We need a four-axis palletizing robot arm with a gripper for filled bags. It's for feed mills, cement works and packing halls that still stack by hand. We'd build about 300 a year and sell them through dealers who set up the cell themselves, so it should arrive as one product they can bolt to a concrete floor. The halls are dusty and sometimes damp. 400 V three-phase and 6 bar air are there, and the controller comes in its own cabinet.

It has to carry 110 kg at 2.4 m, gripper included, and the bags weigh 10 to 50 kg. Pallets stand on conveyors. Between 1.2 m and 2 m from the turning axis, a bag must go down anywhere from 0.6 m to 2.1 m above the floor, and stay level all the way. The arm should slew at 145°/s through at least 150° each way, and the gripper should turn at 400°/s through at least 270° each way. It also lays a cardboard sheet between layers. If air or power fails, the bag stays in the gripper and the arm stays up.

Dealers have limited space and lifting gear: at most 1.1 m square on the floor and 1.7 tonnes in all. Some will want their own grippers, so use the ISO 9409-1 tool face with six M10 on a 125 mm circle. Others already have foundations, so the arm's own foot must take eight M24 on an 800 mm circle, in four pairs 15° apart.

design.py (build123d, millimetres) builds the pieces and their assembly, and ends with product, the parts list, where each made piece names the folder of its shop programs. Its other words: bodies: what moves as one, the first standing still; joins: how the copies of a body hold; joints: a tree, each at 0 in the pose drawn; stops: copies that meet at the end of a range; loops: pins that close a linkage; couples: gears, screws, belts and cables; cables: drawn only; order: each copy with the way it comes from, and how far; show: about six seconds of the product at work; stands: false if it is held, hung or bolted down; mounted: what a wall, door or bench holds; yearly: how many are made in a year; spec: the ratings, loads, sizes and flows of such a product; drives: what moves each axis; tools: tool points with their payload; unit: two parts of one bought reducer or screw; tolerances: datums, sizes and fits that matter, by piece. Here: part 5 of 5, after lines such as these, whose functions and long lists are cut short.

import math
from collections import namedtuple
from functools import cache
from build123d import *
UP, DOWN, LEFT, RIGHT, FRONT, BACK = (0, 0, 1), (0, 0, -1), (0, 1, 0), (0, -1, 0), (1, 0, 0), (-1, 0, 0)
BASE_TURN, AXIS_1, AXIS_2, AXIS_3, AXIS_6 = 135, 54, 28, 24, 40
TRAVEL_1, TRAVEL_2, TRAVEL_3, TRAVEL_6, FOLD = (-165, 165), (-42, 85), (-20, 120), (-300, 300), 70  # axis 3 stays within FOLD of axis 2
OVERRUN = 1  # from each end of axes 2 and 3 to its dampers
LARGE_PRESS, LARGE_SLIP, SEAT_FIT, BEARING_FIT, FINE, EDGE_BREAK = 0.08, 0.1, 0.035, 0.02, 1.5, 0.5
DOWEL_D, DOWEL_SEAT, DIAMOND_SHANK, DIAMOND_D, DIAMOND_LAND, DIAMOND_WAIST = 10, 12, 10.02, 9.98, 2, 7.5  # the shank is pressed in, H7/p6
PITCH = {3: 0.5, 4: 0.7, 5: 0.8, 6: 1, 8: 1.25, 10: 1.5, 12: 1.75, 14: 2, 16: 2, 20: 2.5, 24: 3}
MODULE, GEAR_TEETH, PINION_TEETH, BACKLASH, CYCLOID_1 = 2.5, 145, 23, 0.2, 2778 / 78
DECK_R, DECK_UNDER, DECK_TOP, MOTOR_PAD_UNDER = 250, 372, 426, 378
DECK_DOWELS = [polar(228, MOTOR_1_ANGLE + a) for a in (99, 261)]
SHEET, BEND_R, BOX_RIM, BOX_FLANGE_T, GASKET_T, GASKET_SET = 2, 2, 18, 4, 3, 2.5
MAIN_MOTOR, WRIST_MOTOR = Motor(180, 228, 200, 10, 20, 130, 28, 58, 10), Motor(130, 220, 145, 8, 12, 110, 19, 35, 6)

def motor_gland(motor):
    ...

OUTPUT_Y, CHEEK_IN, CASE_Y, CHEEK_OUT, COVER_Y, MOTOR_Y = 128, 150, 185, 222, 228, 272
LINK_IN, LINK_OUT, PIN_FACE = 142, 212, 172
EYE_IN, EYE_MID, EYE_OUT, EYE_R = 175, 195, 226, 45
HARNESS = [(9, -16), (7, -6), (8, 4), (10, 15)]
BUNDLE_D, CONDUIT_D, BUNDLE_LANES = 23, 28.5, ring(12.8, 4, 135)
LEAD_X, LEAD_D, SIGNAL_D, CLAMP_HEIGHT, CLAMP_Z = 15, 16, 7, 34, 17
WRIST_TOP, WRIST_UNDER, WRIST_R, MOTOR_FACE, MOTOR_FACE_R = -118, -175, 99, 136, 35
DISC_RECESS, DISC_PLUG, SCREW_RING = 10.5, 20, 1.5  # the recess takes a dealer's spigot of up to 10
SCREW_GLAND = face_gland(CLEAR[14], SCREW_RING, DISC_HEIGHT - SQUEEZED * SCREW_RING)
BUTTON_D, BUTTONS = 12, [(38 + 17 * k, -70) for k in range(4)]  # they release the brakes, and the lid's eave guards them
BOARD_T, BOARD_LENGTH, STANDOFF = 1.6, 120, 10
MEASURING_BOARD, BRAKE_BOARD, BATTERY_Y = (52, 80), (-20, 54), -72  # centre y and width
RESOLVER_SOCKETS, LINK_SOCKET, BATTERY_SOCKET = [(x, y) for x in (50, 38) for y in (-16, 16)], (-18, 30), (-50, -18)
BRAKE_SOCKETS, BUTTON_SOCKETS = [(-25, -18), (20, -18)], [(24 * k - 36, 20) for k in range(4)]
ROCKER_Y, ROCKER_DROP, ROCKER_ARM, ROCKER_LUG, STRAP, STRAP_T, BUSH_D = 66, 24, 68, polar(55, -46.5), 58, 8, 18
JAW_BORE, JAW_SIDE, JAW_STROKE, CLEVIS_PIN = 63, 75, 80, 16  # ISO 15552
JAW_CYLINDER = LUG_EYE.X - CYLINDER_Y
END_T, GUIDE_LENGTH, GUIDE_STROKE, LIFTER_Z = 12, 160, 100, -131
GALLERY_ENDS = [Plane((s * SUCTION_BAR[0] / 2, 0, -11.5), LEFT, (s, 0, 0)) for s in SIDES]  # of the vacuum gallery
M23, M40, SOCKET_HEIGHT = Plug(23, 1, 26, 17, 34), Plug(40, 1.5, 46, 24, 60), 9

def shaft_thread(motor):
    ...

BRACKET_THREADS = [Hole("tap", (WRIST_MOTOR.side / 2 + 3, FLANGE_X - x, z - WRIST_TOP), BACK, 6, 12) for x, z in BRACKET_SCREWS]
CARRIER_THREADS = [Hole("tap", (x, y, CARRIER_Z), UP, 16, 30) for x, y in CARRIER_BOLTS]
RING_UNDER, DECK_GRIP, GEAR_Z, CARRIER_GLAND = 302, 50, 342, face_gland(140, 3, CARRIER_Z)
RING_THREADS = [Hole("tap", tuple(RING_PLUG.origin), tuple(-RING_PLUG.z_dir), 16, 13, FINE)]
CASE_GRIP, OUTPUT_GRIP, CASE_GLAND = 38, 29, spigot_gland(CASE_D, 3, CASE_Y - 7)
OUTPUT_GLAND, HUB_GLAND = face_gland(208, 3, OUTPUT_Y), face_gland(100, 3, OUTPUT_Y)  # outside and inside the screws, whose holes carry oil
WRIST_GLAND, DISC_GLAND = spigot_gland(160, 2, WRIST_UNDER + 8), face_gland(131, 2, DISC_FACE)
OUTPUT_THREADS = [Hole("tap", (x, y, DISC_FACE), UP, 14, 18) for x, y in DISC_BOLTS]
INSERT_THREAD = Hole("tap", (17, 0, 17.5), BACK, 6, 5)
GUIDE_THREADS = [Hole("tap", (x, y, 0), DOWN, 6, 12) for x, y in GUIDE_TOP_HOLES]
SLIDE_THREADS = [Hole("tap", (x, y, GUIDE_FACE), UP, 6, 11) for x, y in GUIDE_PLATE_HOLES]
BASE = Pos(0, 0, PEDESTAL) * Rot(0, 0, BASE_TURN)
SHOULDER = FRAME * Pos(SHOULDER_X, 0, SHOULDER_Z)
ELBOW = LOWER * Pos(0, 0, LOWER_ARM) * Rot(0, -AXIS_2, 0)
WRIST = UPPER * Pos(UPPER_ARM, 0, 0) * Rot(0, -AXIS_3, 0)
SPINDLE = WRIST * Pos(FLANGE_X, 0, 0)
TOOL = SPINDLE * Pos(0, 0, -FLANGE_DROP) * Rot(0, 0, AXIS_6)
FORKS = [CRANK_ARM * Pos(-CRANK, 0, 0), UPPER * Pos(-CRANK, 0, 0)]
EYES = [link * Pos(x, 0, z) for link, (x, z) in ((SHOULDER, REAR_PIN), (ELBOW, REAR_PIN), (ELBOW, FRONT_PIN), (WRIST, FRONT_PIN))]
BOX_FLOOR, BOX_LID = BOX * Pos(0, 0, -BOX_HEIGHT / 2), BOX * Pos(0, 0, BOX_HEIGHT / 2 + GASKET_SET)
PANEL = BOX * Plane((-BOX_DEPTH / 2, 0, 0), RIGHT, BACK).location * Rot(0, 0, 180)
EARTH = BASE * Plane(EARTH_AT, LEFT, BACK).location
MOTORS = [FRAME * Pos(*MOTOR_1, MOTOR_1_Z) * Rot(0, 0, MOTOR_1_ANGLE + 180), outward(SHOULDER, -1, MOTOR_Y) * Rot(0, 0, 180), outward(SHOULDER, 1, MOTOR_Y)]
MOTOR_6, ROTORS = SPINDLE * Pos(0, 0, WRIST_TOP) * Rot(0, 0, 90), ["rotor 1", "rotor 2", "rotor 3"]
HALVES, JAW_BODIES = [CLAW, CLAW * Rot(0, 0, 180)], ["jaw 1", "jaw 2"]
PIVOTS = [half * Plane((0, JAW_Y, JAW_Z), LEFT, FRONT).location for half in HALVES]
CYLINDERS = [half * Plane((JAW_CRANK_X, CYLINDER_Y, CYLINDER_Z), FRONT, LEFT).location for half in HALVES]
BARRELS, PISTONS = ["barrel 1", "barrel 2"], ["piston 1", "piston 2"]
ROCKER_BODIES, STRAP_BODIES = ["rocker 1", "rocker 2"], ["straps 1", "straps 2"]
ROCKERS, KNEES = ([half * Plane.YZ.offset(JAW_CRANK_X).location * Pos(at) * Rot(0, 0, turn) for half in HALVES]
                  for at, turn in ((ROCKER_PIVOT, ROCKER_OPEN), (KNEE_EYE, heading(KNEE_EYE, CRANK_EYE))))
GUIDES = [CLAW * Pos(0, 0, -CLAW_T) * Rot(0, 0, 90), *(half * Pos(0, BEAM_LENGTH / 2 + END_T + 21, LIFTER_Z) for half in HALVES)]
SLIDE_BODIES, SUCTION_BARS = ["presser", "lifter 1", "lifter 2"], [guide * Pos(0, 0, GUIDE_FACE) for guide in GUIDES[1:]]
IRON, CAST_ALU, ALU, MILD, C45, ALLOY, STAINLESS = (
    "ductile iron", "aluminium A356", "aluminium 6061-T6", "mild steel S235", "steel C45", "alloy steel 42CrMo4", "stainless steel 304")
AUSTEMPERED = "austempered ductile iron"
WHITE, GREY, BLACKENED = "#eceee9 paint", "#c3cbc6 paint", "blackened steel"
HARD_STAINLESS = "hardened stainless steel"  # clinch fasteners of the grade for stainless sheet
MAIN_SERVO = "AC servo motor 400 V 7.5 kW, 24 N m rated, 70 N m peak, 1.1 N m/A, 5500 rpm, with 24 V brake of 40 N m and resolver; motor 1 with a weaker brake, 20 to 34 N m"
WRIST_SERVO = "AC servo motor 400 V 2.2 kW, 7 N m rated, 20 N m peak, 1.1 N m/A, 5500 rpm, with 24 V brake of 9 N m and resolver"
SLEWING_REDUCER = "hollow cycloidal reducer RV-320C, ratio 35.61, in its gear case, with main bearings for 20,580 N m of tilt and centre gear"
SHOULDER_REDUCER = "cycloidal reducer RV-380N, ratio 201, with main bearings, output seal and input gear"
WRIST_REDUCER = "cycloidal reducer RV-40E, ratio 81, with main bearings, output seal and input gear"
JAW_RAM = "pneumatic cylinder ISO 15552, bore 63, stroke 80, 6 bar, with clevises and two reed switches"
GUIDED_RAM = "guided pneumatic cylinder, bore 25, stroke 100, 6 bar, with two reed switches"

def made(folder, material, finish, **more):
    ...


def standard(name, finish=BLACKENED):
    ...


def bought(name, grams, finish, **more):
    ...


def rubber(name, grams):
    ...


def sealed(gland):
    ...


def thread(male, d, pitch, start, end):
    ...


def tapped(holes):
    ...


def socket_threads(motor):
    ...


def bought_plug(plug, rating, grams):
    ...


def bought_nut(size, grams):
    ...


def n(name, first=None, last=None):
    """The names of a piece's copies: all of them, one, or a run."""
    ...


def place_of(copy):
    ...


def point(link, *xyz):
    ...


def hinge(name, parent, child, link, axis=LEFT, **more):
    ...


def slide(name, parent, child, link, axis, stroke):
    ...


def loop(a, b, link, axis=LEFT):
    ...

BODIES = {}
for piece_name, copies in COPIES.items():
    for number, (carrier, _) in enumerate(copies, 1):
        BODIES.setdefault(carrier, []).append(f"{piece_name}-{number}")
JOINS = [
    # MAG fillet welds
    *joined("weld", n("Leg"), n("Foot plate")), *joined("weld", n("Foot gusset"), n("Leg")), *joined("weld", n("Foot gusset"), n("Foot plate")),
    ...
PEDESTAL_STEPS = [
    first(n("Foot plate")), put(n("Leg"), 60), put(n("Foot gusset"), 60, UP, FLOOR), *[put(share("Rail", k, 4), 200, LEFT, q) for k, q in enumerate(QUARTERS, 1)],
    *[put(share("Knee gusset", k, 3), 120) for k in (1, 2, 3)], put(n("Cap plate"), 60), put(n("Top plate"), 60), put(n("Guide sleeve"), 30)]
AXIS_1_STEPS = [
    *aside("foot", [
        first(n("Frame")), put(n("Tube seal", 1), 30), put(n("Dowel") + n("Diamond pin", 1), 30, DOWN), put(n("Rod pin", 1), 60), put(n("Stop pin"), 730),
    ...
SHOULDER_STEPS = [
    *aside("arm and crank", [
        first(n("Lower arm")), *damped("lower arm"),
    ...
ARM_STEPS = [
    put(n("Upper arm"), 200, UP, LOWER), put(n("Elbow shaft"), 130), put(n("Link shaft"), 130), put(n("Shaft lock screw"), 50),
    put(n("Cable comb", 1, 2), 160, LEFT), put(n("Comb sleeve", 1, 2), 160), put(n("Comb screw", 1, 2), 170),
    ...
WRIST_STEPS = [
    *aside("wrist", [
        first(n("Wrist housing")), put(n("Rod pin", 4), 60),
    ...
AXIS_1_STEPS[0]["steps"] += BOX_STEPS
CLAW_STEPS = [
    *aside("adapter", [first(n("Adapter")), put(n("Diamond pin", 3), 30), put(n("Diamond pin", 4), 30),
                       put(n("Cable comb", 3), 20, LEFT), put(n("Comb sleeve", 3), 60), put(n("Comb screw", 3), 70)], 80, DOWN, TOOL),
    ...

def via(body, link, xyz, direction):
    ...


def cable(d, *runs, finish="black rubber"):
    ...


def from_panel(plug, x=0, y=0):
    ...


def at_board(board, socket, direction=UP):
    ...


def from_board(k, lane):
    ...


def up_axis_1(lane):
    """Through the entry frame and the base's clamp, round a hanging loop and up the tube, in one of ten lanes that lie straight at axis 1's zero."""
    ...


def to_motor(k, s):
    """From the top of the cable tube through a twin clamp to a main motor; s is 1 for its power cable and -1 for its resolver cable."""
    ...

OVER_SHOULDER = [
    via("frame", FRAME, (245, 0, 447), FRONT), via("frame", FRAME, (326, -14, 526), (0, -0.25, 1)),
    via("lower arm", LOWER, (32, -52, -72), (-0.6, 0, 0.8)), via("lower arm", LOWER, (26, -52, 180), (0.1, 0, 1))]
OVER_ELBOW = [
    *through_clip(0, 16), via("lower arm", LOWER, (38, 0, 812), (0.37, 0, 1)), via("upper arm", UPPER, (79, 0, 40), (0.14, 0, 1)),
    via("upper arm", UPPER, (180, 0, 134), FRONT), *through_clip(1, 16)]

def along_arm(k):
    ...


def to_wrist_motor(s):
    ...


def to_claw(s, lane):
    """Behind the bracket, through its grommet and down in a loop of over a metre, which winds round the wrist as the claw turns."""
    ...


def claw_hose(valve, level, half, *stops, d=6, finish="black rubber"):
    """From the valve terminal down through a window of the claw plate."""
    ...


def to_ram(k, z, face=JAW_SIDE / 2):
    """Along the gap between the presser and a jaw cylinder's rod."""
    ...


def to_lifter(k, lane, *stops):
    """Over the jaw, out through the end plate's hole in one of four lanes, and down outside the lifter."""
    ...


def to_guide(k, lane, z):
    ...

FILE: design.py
# Rails, all from the controller's cabinet. Its two-channel stop circuit brakes with the motors, drops the brakes by a relay contact,
# and opens the drive contactors once the brake board reports all coils dead (stop category 1):
#   400 V drive outputs, power connector: motors 1 to 3 take 22 A (capped at 42 A peak, motor 1 at 31 A) on 70 A contacts and 4 x 6 mm2, which bears 27 A for good in the bundle;
#     motor 6 takes 6.4 A (capped at 11 A peak) on 30 A contacts and 4 x 1.5 mm2.
#   24 V 4 A brake supply, with a 7 Ah battery behind it in the cabinet, brake output, the buttons' enable (live only at manual) and the coils' feedback, power connector: to the brake board,
#     and from its four outputs along a pair in each motor's power cable.
#     The brake output's relay is held by the mains, so a power cut sets the brakes, and the battery frees them only through the buttons.
#   24 V 0.3 A, signal connector: to the measuring board, which excites and reads the four resolvers and answers on RS-422; its battery gives 3.6 V.
#   24 V 2 A and fieldbus, tool connector: to the valve terminal, whose inputs read the cylinders' reed switches. Air at 6 bar goes the same way.
#   Protective earth: from the power connector to a screw of its own in the base.
# All lines through axis 1 are robot cable for 360 degrees of twist a metre; over the 750 mm and more between their clamps they get 220.
CABLES = [
    *[cable(LEAD_D, from_panel("power", 0, 20 * k - 30), up_axis_1(lane), to_motor(k, 1)) for k, lane in enumerate((3, 7, 5))],
    *[cable(SIGNAL_D, from_board(k + 1, lane), up_axis_1(lane), to_motor(k, -1)) for k, lane in enumerate((2, 6, 4))],
    *[cable(d, start, up_axis_1((8 + k) % 10), along_arm(k), to_wrist_motor(1 - 2 * k) if k < 2 else to_claw(2 * k - 5, lane))
      for k, ((d, lane), start) in enumerate(zip(HARNESS, (from_panel("power", 0, 30), from_board(0, 9), from_panel("tool"), from_panel("air"))))],
    cable(BUNDLE_D + 1, OVER_SHOULDER), cable(CONDUIT_D, OVER_ELBOW, finish="black plastic"),
    cable(6, from_panel("signal"), at_board(MEASURING_BOARD, LINK_SOCKET, DOWN), finish="grey rubber"),
    cable(3, [via("ground", BOX_FLOOR, (-20, BATTERY_Y, STANDOFF + 36), UP)], at_board(MEASURING_BOARD, BATTERY_SOCKET, DOWN), finish="red rubber"),
    *[cable(5, from_panel("power", 11, y), at_board(BRAKE_BOARD, socket, DOWN), finish="grey rubber") for y, socket in zip((42, 24), BRAKE_SOCKETS)],
    *[cable(2.5, [via("ground", PANEL, (*button, SHEET - 20), DOWN)], at_board(BRAKE_BOARD, socket, DOWN), finish="grey rubber") for button, socket in zip(BUTTONS, BUTTON_SOCKETS)],
    cable(4, from_panel("power", -11, -36), [via("ground", EARTH, (7, 0, 1), DOWN)], finish="green rubber"),
    *[claw_hose(k, level, k, *to_ram(k, z)) for k in (0, 1) for level, z in ((26, 208), (42, 48))],
    *[claw_hose(2, level, 0, via("claw", GUIDES[0], (46.5, 0, z), BACK)) for level, z in ((26, -50), (42, -140))],
    *[claw_hose(3, level, k, *to_guide(k, lane, z)) for k in (0, 1) for level, lane, z in ((26, 2, -100), (42, 0, -140))],
    *[claw_hose(4, 26, k, *to_lifter(k, 1, via(f"lifter {k + 1}", SUCTION_BARS[k], (110, 90, 40), FRONT), via(f"lifter {k + 1}", SUCTION_BARS[k], (190, 40, 5), RIGHT),
                                     via(f"lifter {k + 1}", SUCTION_BARS[k] * GALLERY_ENDS[0].location, (0, 0, 15), DOWN)), finish="blue rubber") for k in (0, 1)],
    *[claw_hose(4, 42, k, *to_ram(k, 130, 35), d=3, finish="grey rubber") for k in (0, 1)],
    claw_hose(2, 34, 0, via("claw", GUIDES[0], (46.5, 12, -95), BACK), d=3, finish="grey rubber"),
    *[claw_hose(3, 34, k, *to_guide(k, 3, -120), d=3, finish="grey rubber") for k in (0, 1)]]

# The frame's two pin holes are bored in one set-up with the deck's face and the motor's register, since they set the mesh of axis 1.
DECK_PINS = [[x + DOWEL_D / 2, y, DECK_UNDER + DOWEL_SEAT / 2] for x, y in DECK_DOWELS]
TOLERANCES = {"Frame": {"datums": [[DECK_R / 2, 0, DECK_UNDER], *DECK_PINS], "features": [{"at": at, "size": "H7", "position": 0.05} for at in DECK_PINS]}}

product = {
    "name": "Four-axis palletizing robot with pedestal and bag claw",
    "yearly": 300,
    "pieces": {
        "Foot plate": made("foot_plate", MILD, GREY),
        "Leg": made("leg", MILD, GREY),
        "Foot gusset": made("foot_gusset", MILD, GREY),
        "Rail": made("rail", MILD, GREY),
        "Knee gusset": made("knee_gusset", MILD, GREY),
        "Cap plate": made("cap_plate", MILD, GREY),
        "Top plate": made("top_plate", MILD, GREY),
        "Guide sleeve": made("guide_sleeve", C45, BLACKENED),
        "Base": made("base", IRON, WHITE),
        "Foot washer": standard("ISO7089 M24"),
        "Foot bolt": standard("ISO4017 M24x90"),
        "Bottom plate": made("bottom_plate", MILD, WHITE),
        "Bottom screw": standard("ISO4762 M6x12"),
        "Cable tube": made("cable_tube", C45, BLACKENED),
        "Tube grommet": rubber("cable grommet for a 76 mm tube", 28),
        "Washer plate": made("washer_plate", C45, BLACKENED),
        "Carrier screw": standard("ISO4762 M16x70"),
        "Slewing carrier": bought(SLEWING_REDUCER, 36000, "steel", threads=tapped(CARRIER_THREADS)),
        "Carrier O-ring": sealed(CARRIER_GLAND),
        "Slewing case": bought(SLEWING_REDUCER, 62000, WHITE, threads=tapped(RING_THREADS)),
        "Centre gear": bought(SLEWING_REDUCER, 14000, "steel"),
        "Frame": made("frame", IRON, WHITE),
        "Dowel": standard("ISO2338 10x24"),
        "Diamond pin": bought("hardened and ground diamond locating pin, shank 10 p6 x 12, head 10 f7 x 12", 12, BLACKENED),
        "Deck screw": standard("ISO4762 M12x70"),
        "Tube seal": rubber("radial lip seal 85 x 100 x 9", 30),
        "Stop pin": made("stop_pin", ALLOY, WHITE),
        "Harness clamp": bought("polyamide cable block clamp", 60, "black plastic"),
        "Clamp screw": standard("ISO4762 M8x50"),
        "Base clamp": bought("polyamide cable block clamp for ten lines", 130, "black plastic"),
        "Twin clamp": bought("polyamide twin cable clamp", 35, "black plastic"),
        "Small clamp screw": standard("ISO4762 M6x45"),
        "Motor housing": bought(MAIN_SERVO, 5500, WHITE),
        "Motor stator": bought(MAIN_SERVO, 8000, "copper"),
        "Motor rotor": bought(MAIN_SERVO, 4800, "steel", threads=tapped(shaft_thread(MAIN_MOTOR))),
        "Motor bearing": bought(MAIN_SERVO, 250, "steel"),
        "Motor brake": bought(MAIN_SERVO, 3200, BLACKENED),
        "Motor resolver": bought(MAIN_SERVO, 250, "brass"),
        "Motor cover": bought(MAIN_SERVO, 900, WHITE, threads=socket_threads(MAIN_MOTOR)),
        "Motor O-ring": sealed(motor_gland(MAIN_MOTOR)),
        "Motor screw": standard("ISO4762 M10x40", "zinc steel"),
        "Pinion": bought("input spur pinion for the RV-320C, module 2.5, 23 teeth, case-hardened and ground to ISO grade 5", 900, "steel"),
        "Pinion washer": bought("washer DIN 440 R, 11 x 34 x 3", 19, "steel"),
        "Gear screw": standard("ISO4762 M10x20"),
        "Shoulder case": bought(SHOULDER_REDUCER, 15000, "steel"),
        "Shoulder output": bought(SHOULDER_REDUCER, 28000, "steel"),
        "Shoulder input gear": bought(SHOULDER_REDUCER, 500, "steel"),
        "Case O-ring": sealed(CASE_GLAND),
        "Output O-ring": sealed(OUTPUT_GLAND),
        "Hub O-ring": sealed(HUB_GLAND),
        "Case screw": standard("ISO4762 M12x60"),
        "Output screw": standard("ISO4762 M12x45"),
        "Shoulder cover": made("shoulder_cover", CAST_ALU, WHITE),
        "Cover O-ring": standard("ORING 305x3", "black rubber"),
        "Cover screw": standard("ISO4762 M8x35", "zinc steel"),
        "Oil plug": bought("magnetic oil plug M16 x 1.5 with sealing ring", 35, BLACKENED, threads=[thread(True, 16, FINE, 0, -12)]),
        "Pipe plug": bought("sealing pipe plug DIN 906 M16 x 1.5", 12, BLACKENED, threads=[thread(True, 16, FINE, 0, -10)]),
        "Lower arm": made("lower_arm", IRON, WHITE),
        "Crank": made("crank", AUSTEMPERED, WHITE),
        "Journal": made("journal", ALLOY, "steel"),
        "Shoulder bearing outer": bought("sealed spherical roller bearing BS2-2211, 55 x 100 x 31", 450, "steel"),
        "Shoulder bearing inner": bought("sealed spherical roller bearing BS2-2211, 55 x 100 x 31", 550, "steel"),
        "Inner spacer": made("inner_spacer", C45, "steel"),
        "Damper": made("damper", "rubber", "light grey rubber"),
        "Post damper": made("post_damper", "rubber", "light grey rubber"),
        "Damper sleeve": bought("flanged steel spacer 6.4 x 9 x 5", 2, "zinc steel"),
        "Damper screw": standard("ISO7380 M6x16"),
        "Upper arm": made("upper_arm", AUSTEMPERED, WHITE),
        "Cable comb": made("cable_comb", "acetal (POM)", "light grey plastic"),
        "Comb sleeve": bought("flanged steel spacer 6.4 x 9, 46 under the flange", 12.5, "zinc steel"),
        "Comb screw": standard("ISO4762 M6x55", "zinc steel"),
        "Conduit clip": bought("rubber-lined pipe clip DIN 3016, 28 x 12", 19, "black rubber", material=MILD),
        "Bundle clip": bought("rubber-lined pipe clip DIN 3016, 22 x 12", 16, "black rubber", material=MILD),
        "Clip screw": standard("ISO4762 M5x10", "zinc steel"),
        "Elbow shaft": made("elbow_shaft", ALLOY, "steel"),
        "Link shaft": made("link_shaft", ALLOY, "steel"),
        "Shaft lock screw": standard("ISO4026 M10x20"),
        "Elbow seal": rubber("radial lip seal 60 x 72 x 8", 18),
        "Elbow bearing outer": bought("taper roller bearing 32010, 50 x 80 x 20", 140, "steel"),
        "Elbow bearing inner": bought("taper roller bearing 32010, 50 x 80 x 20", 230, "steel"),
        "Elbow nut": bought_nut("KM10", 140),
        "Elbow cap": made("elbow_cap", ALU, WHITE),
        "Link shaft seal": rubber("sealing ring 45 x 80 x 6", 25),
        "Parallel rod": made("parallel_rod", IRON, WHITE),
        "Rod bearing outer": bought("sealed spherical roller bearing BS2-2208, 40 x 80 x 28", 250, "steel"),
        "Rod bearing inner": bought("sealed spherical roller bearing BS2-2208, 40 x 80 x 28", 320, "steel"),
        "Rod circlip": bought("internal circlip DIN 472, 80 x 2.5", 25, BLACKENED, material="spring steel"),
        "Fork shaft": made("fork_shaft", ALLOY, WHITE),
        "Fork sleeve": made("fork_sleeve", C45, WHITE),
        "Fork screw": standard("ISO4762 M12x30"),
        "Link": made("link", IRON, WHITE),
        "Link bearing outer": bought("taper roller bearing 32008, 40 x 68 x 19", 100, "steel"),
        "Link bearing inner": bought("taper roller bearing 32008, 40 x 68 x 19", 170, "steel"),
        "Pivot seal": rubber("sealing ring 45 x 68 x 5", 15),
        "Pivot nut": bought_nut("KM8", 85),
        "Sealing cap": bought("rubber-covered sealing cap 68 x 8", 14, "#eceee9 rubber", material="rubber NBR"),
        "Lower rod": made("lower_rod", IRON, WHITE),
        "Upper rod": made("upper_rod", CAST_ALU, WHITE),
        "Rod pin": made("rod_pin", ALLOY, "steel"),
        "Support washer": made("support_washer", C45, "steel"),
        "Needle bearing outer": bought("aligning needle bearing PNA 35/55, 35 x 55 x 20", 85, "steel"),
        "Needle bearing inner": bought("aligning needle bearing PNA 35/55, 35 x 55 x 20", 90, "steel"),
        "Rod nut": bought_nut("KM7", 65),
        "Wrist housing": made("wrist_housing", IRON, WHITE),
        "Wrist plug": bought("sealing pipe plug DIN 906 M12 x 1.5", 7, BLACKENED, threads=[thread(True, 12, FINE, 0, -10)]),
        "Wrist shaft": made("wrist_shaft", ALLOY, "steel"),
        "Wrist seal": rubber("radial lip seal 50 x 62 x 7", 14),
        "Wrist bearing outer": bought("taper roller bearing 32008, 40 x 68 x 19", 100, "steel"),
        "Wrist bearing inner": bought("taper roller bearing 32008, 40 x 68 x 19", 170, "steel"),
        "Wrist case": bought(WRIST_REDUCER, 3500, WHITE),
        "Wrist output": bought(WRIST_REDUCER, 5600, "steel", threads=tapped(OUTPUT_THREADS)),
        "Wrist input gear": bought(WRIST_REDUCER, 300, "steel"),
        "Wrist gear screw": standard("ISO4762 M6x14"),
        "Wrist case screw": standard("ISO4762 M8x40", "zinc steel"),
        "Wrist case O-ring": sealed(WRIST_GLAND),
        "Wrist motor housing": bought(WRIST_SERVO, 2600, WHITE, threads=socket_threads(WRIST_MOTOR)),
        "Wrist motor stator": bought(WRIST_SERVO, 3700, "copper"),
        "Wrist motor rotor": bought(WRIST_SERVO, 2300, "steel", threads=tapped(shaft_thread(WRIST_MOTOR))),
        "Wrist motor bearing": bought(WRIST_SERVO, 170, "steel"),
        "Wrist motor brake": bought(WRIST_SERVO, 1300, BLACKENED),
        "Wrist motor resolver": bought(WRIST_SERVO, 250, "brass"),
        "Wrist motor cover": bought(WRIST_SERVO, 500, "black paint", threads=tapped(BRACKET_THREADS)),
        "Wrist motor O-ring": sealed(motor_gland(WRIST_MOTOR)),
        "Wrist motor screw": standard("ISO4762 M8x25"),
        "Power plug": bought_plug(M40, "power plug, 3 + PE + 4 poles, 630 V 70 A", 240),
        "Wrist power plug": bought_plug(M23, "power plug, 3 + PE + 4 poles, 630 V 30 A", 55),
        "Resolver plug": bought_plug(M23, "signal plug, 12 poles, 160 V 7 A", 55),
        "Hose bracket": made("hose_bracket", MILD, WHITE),
        "Bracket screw": standard("ISO4762 M6x12"),
        "Grommet": rubber("cable grommet for a 28 mm hole", 8),
        "Disc O-ring": sealed(DISC_GLAND),
        "Turning disc": made("turning_disc", C45, BLACKENED),
        "Disc plug": bought("sealing pipe plug DIN 906 M20 x 1.5", 20, BLACKENED, threads=[thread(True, DISC_PLUG, FINE, 0, -10)]),
        "Screw O-ring": sealed(SCREW_GLAND),
        "Disc screw": standard("ISO4762 M14x25"),
        "Box trough": made("box_trough", STAINLESS, "stainless steel"),
        "Box flange": made("box_flange", STAINLESS, "stainless steel"),
        "Entry frame": bought("split cable entry frame, size 24B, IP65, with gasket and ten grommets", 140, "black plastic"),
        "Entry screw": standard("ISO4762 M5x25", "zinc steel"),
        "Box rim": made("box_rim", STAINLESS, "stainless steel"),
        "Box gasket": made("box_gasket", "rubber NBR", "black rubber"),
        "Lid gasket": made("lid_gasket", "rubber NBR", "black rubber"),
        "Box lid": made("box_lid", STAINLESS, "stainless steel"),
        "Connector plate": made("connector_plate", STAINLESS, "stainless steel"),
        "Clinch nut": standard("CLINCH M5", HARD_STAINLESS),
        "Sheet screw": standard("ISO4762 M5x10", "zinc steel"),
        "Connector nut": standard("CLINCH M4", HARD_STAINLESS),
        "Connector screw": standard("ISO4762 M4x10", "zinc steel"),
        "Box screw": standard("ISO4762 M6x16", "zinc steel"),
        "Earth lug": bought("tinned ring terminal M6, 6 mm2", 0.7, "copper"),
        "Earth screw": standard("ISO4762 M6x12", "zinc steel"),
        "Standoff": standard("STANDOFF M3x10", HARD_STAINLESS),
        "Measuring board": made("measuring_board", "FR4", "green"),
        "Brake board": made("brake_board", "FR4", "green"),
        "Battery": bought("backup battery pack 3.6 V 17 Ah, primary, with protection and lead", 120, "blue plastic"),
        "Board screw": standard("ISO4762 M3x6", "zinc steel"),
        "Power connector": bought("keyed heavy-duty connector, size 24B, modular, 9 x 70 A + 3 x 40 A + 8 x 10 A + PE, 690 V, with hood", 1050, "dark grey paint"),
        "Round connector": bought("keyed circular connector, 19 poles, 250 V 5 A, with plug", 160, "black plastic"),
        "Air inlet": bought("flanged air bulkhead M22 x 1.5, 16 bar", 130, "brass"),
        "Brake button": bought("flush momentary push button 12 mm, 24 V 2 A", 9, "stainless steel", threads=[thread(True, BUTTON_D, 0.75, 0, -12)]),
        "Button nut": bought("panel nut M12 x 0.75", 1.4, "brass", threads=[thread(False, BUTTON_D, 0.75, 0, 3)]),
        "Adapter": made("adapter", ALU, "aluminium"),
        "Adapter screw": standard("ISO4762 M10x30"),
        "Claw plate": made("claw_plate", ALU, "aluminium"),
        "Tool screw": standard("ISO4762 M10x30"),
        "Beam": made("beam", "aluminium 6063-T6", "aluminium"),
        "End plate": made("end_plate", ALU, "dark grey anodised aluminium"),
        "End screw": standard("ISO4762 M8x30", "zinc steel"),
        "Pillow block": bought("pillow block bearing UCP205", 600, "#26303c paint"),
        "Block insert": bought("pillow block bearing UCP205", 200, "steel", threads=tapped([INSERT_THREAD])),
        "Insert set screw": standard("ISO4026 M6x6"),
        "Slot nut": bought("heavy T-slot nut M8 for slot 8", 19, "zinc steel", threads=[thread(False, 8, PITCH[8], -0.3, -11)]),
        "Beam screw": standard("ISO4762 M8x30", "zinc steel"),
        "Block washer": standard("ISO7089 M8", "zinc steel"),
        "Block screw": standard("ISO4762 M8x25", "zinc steel"),
        "Jaw shaft": made("jaw_shaft", C45, BLACKENED),
        "Key": bought("parallel key DIN 6885 A 8 x 7 x 28", 12, "steel"),
        "Crank key": bought("parallel key DIN 6885 A 8 x 7 x 63", 27, "steel"),
        "Jaw crank": made("jaw_crank", "structural steel S355", BLACKENED),
        "Crank hub": made("crank_hub", "structural steel S355", BLACKENED),
        "Crank set screw": standard("ISO4026 M6x10"),
        "Jaw lever": made("jaw_lever", ALU, "aluminium"),
        "Pinch screw": standard("ISO4762 M8x35", "zinc steel"),
        "Hub cap": made("hub_cap", MILD, BLACKENED),
        "Hub screw": standard("ISO4762 M5x12", "zinc steel"),
        "Shaft end screw": standard("ISO4762 M8x20", "zinc steel"),
        "Finger bar": made("finger_bar", MILD, "black paint"),
        "Finger": made("finger", MILD, "black paint"),
        "Bar screw": standard("ISO4762 M10x25"),
        "Clevis foot": bought("clevis foot AB7 for a 63 mm ISO 15552 cylinder", 220, "aluminium"),
        "Clevis screw": standard("ISO4762 M8x25"),
        "Jaw barrel": bought(JAW_RAM, 1900, "aluminium"),
        "Jaw piston": bought(JAW_RAM, 1150, "chrome"),
        "Rocker block": made("rocker_block", ALU, "aluminium"),
        "Rocker screw": standard("ISO4762 M6x55", "zinc steel"),
        "Rocker": made("rocker", "structural steel S355", BLACKENED),
        "Toggle strap": made("toggle_strap", "structural steel S355", BLACKENED),
        "Toggle bush": bought("wrapped plain bush ISO 3547, PTFE-lined, 16 x 18 x 15", 6, "steel"),
        "Clevis pin": bought("headed clevis pin 16 x 32, grooved for a clip", 66, "steel"),
        "Trunnion pin": bought("headed clevis pin 16 x 70, grooved for a clip", 125, "steel"),
        "Pin clip": standard("DIN6799 12"),
        "Guide body": bought(GUIDED_RAM, 1300, "aluminium", threads=tapped(GUIDE_THREADS)),
        "Guide slide": bought(GUIDED_RAM, 900, "steel", threads=tapped(SLIDE_THREADS)),
        "Presser screw": standard("ISO4762 M6x25"),
        "Lifter screw": standard("ISO4762 M6x50", "zinc steel"),
        "Press plate": made("press_plate", ALU, "dark grey anodised aluminium"),
        "Press plate screw": standard("ISO4762 M6x14"),
        "Suction bar": made("suction_bar", ALU, "aluminium"),
        "Suction bar screw": standard("ISO4762 M6x35"),
        "Suction cup": bought("bellows suction cup 32 mm with M10 stud", 20, "black rubber", threads=[thread(True, 10, PITCH[10], 0, 7)]),
        "Vacuum fitting": bought("push-in fitting M12 x 1.5 for 6 mm tube", 22, "brass", threads=[thread(True, 12, FINE, 0, -8)]),
        "Gallery plug": bought("screw plug M12 x 1.5 with sealing ring", 12, "brass", threads=[thread(True, 12, FINE, 0, -8)]),
        "Valve block": bought("valve terminal 24 V 5 W: four 5/2 valves with pilot checks, a vacuum ejector and ten switch inputs", 900, "#39445a plastic"),
        "Valve screw": standard("ISO4762 M6x35"),
    },
    "bodies": BODIES,
    "joins": JOINS,
    "tolerances": TOLERANCES,
    "joints": [
        # The ranges are the controller's. The stop pin meets the base's dampers about 2 degrees past each end of axis 1.
        # Dampers stop axes 2 and 3, and the fold between them, one degree past each end.
        hinge("axis 1", "ground", "frame", BASE * Pos(0, 0, RING_UNDER - 18), UP, range=[end - AXIS_1 for end in TRAVEL_1]),
        hinge("axis 2", "frame", "lower arm", SHOULDER * Pos(0, -CASE_Y, 0), range=[end - AXIS_2 for end in TRAVEL_2]),
        hinge("axis 3", "frame", "crank", SHOULDER * Pos(0, CASE_Y, 0), range=[end - AXIS_3 for end in TRAVEL_3], after={"axis 2": 50 - AXIS_2}),
        hinge("elbow", "lower arm", "upper arm", ELBOW),
        hinge("crank pin", "crank", "parallel rod", FORKS[0]),
        hinge("link pivot", "upper arm", "link", ELBOW * Pos(0, -PIN_FACE, 0)),
        hinge("frame pin", "frame", "lower rod", EYES[0] * Pos(0, -EYE_MID, 0)),
        hinge("link pin", "link", "upper rod", EYES[2] * Pos(0, -EYE_MID, 0)),
        hinge("wrist pivot", "upper arm", "wrist", WRIST),
        hinge("axis 6", "wrist", "claw", SPINDLE * Pos(0, 0, WRIST_UNDER - 12), UP, range=[end - AXIS_6 for end in TRAVEL_6]),
        hinge("centre gear", "frame", "centre gear", BASE * Pos(0, 0, RING_UNDER), UP),
        *[hinge(rotor, "frame", rotor, motor, UP) for rotor, motor in zip(ROTORS, MOTORS)], hinge("rotor 6", "wrist", "rotor 6", MOTOR_6, UP),
        *[joint for k in (1, 2) for joint in (
            hinge(f"jaw {k}", "claw", f"jaw {k}", PIVOTS[k - 1], DOWN), hinge(f"trunnion {k}", "claw", f"barrel {k}", CYLINDERS[k - 1], FRONT),
            hinge(f"rocker {k}", "claw", f"rocker {k}", ROCKERS[k - 1], UP), hinge(f"knee {k}", f"rocker {k}", f"straps {k}", KNEES[k - 1], UP),
            slide(f"close {k}", f"barrel {k}", f"piston {k}", CYLINDERS[k - 1] * Pos(0, 0, 100), UP, JAW_STROKE))],
        *[slide(body, "claw", body, guide, DOWN, GUIDE_STROKE) for body, guide in zip(SLIDE_BODIES, GUIDES)]],
    "loops": [
        loop("parallel rod", "upper arm", FORKS[1]), loop("lower rod", "link", EYES[1] * Pos(0, -EYE_MID, 0)), loop("upper rod", "wrist", EYES[3] * Pos(0, -EYE_MID, 0)),
        *[loop(piston, rocker, ram * Pos(0, 0, JAW_CYLINDER), FRONT) for piston, rocker, ram in zip(PISTONS, ROCKER_BODIES, CYLINDERS)],
        *[loop(straps, jaw, knee * Pos(STRAP, 0), UP) for straps, jaw, knee in zip(STRAP_BODIES, JAW_BODIES, KNEES)]],
    "stops": [
        {"joint": "axis 2", "at": TRAVEL_2[0] - OVERRUN - AXIS_2, "between": ["Damper-7", "Frame-1"]},
        {"joint": "axis 2", "at": TRAVEL_2[1] + OVERRUN - AXIS_2, "between": ["Lower arm-1", "Damper-4"]},
        {"joint": "axis 3", "at": TRAVEL_3[0] - OVERRUN - AXIS_3, "between": ["Crank-1", "Post damper-2"]},
        {"joint": "axis 3", "at": TRAVEL_3[1] + OVERRUN - AXIS_3, "between": ["Crank-1", "Post damper-1"]},
        *[{"joint": f"close {k}", "at": at, "between": [f"Jaw piston-{k}", f"Jaw barrel-{k}"]} for k in (1, 2) for at in (0, JAW_STROKE)],
        *[{"joint": body, "at": at, "between": [f"Guide slide-{k}", f"Guide body-{k}"]} for k, body in enumerate(SLIDE_BODIES, 1) for at in (0, GUIDE_STROKE)]],
    "couples": [
        {"follows": "centre gear", "drive": "axis 1", "ratio": -CYCLOID_1, "between": ["Centre gear-1", "Slewing carrier-1"], "unit": True},
        {"follows": "rotor 1", "drive": "centre gear", "ratio": -GEAR_TEETH / PINION_TEETH, "between": ["Pinion-1", "Centre gear-1"]},
        {"follows": "rotor 2", "drive": "axis 2", "ratio": -201, "between": ["Shoulder input gear-2", "Shoulder output-2"], "unit": True},
        {"follows": "rotor 3", "drive": "axis 3", "ratio": 201, "between": ["Shoulder input gear-1", "Shoulder output-1"], "unit": True},
        {"follows": "rotor 6", "drive": "axis 6", "ratio": 81, "between": ["Wrist input gear-1", "Wrist output-1"], "unit": True}],
    # The torques are the reducers' ratings, which are lower than what the motors give through them. Within the 70 degrees, weight, claw and
    # payload together ask at most 3,500 N m of axis 2 and 2,400 N m of axis 3; only further out, where the crank's parallelogram lies flat, do they ask more.
    "drives": [
        {"joint": "axis 1", "by": ["Motor stator-1", "Motor rotor-1"], "rated": 3130, "peak": 7840, "speed": 145, "brake": True},
        {"joint": "axis 2", "by": ["Motor stator-2", "Motor rotor-2"], "rated": 3700, "peak": 9300, "speed": 110, "brake": True},
        {"joint": "axis 3", "by": ["Motor stator-3", "Motor rotor-3"], "rated": 3700, "peak": 9300, "speed": 120, "brake": True},
        {"joint": "axis 6", "by": ["Wrist motor stator-1", "Wrist motor rotor-1"], "rated": 410, "peak": 1030, "speed": 400, "brake": True},
        *[{"joint": f"close {k}", "by": [f"Jaw barrel-{k}", f"Jaw piston-{k}"], "rated": 1590, "peak": 1870, "speed": 200} for k in (1, 2)],
        *[{"joint": body, "by": [f"Guide body-{k}", f"Guide slide-{k}"], "rated": 225, "peak": 290, "speed": 300} for k, body in enumerate(SLIDE_BODIES, 1)]],
    "tools": [{"on": "Turning disc-1", "at": point(TOOL), "payload_kg": 110}],  # the claw of 60 kg and a bag of 50
    "cables": CABLES,
    "order": [*PEDESTAL_STEPS, *AXIS_1_STEPS, *SHOULDER_STEPS, *ARM_STEPS, *WRIST_STEPS, *CLAW_STEPS],
    "show": [
        {"move": {"axis 2": 28, "axis 3": 42, "axis 6": -AXIS_6}, "seconds": 1},
        {"move": {"close 1": JAW_STROKE, "close 2": JAW_STROKE, "presser": 40}, "seconds": 0.6},
        {"move": {"axis 2": -18, "axis 3": -8}, "seconds": 1},
        {"move": {"axis 1": -100, "axis 2": 30, "axis 3": 25, "axis 6": 100}, "seconds": 1.5},
        {"move": {"close 1": 0, "close 2": 0, "presser": 0}, "seconds": 0.6},
        {"move": {"axis 1": 0, "axis 2": 0, "axis 3": 0, "axis 6": 0}, "seconds": 1.5}],
    "stands": False,
    "mounted": n("Foot plate"),  # by twenty M16 floor anchors, which belong to the site
    "spec": {"grams": 935000 + 500000 + 60000, "volts": 400, "watts": 3100, "mates": [["Turning disc-1", "PCD 125"], ["Base-1", "PCD 800"]],
             "flows": [{"of": "air", "bar": 6, "in": point(place_of("Air inlet-1"), 0, 0, 36), "out": point(place_of("Air inlet-1"), 0, 0, -20), "bore": 10}]},
}
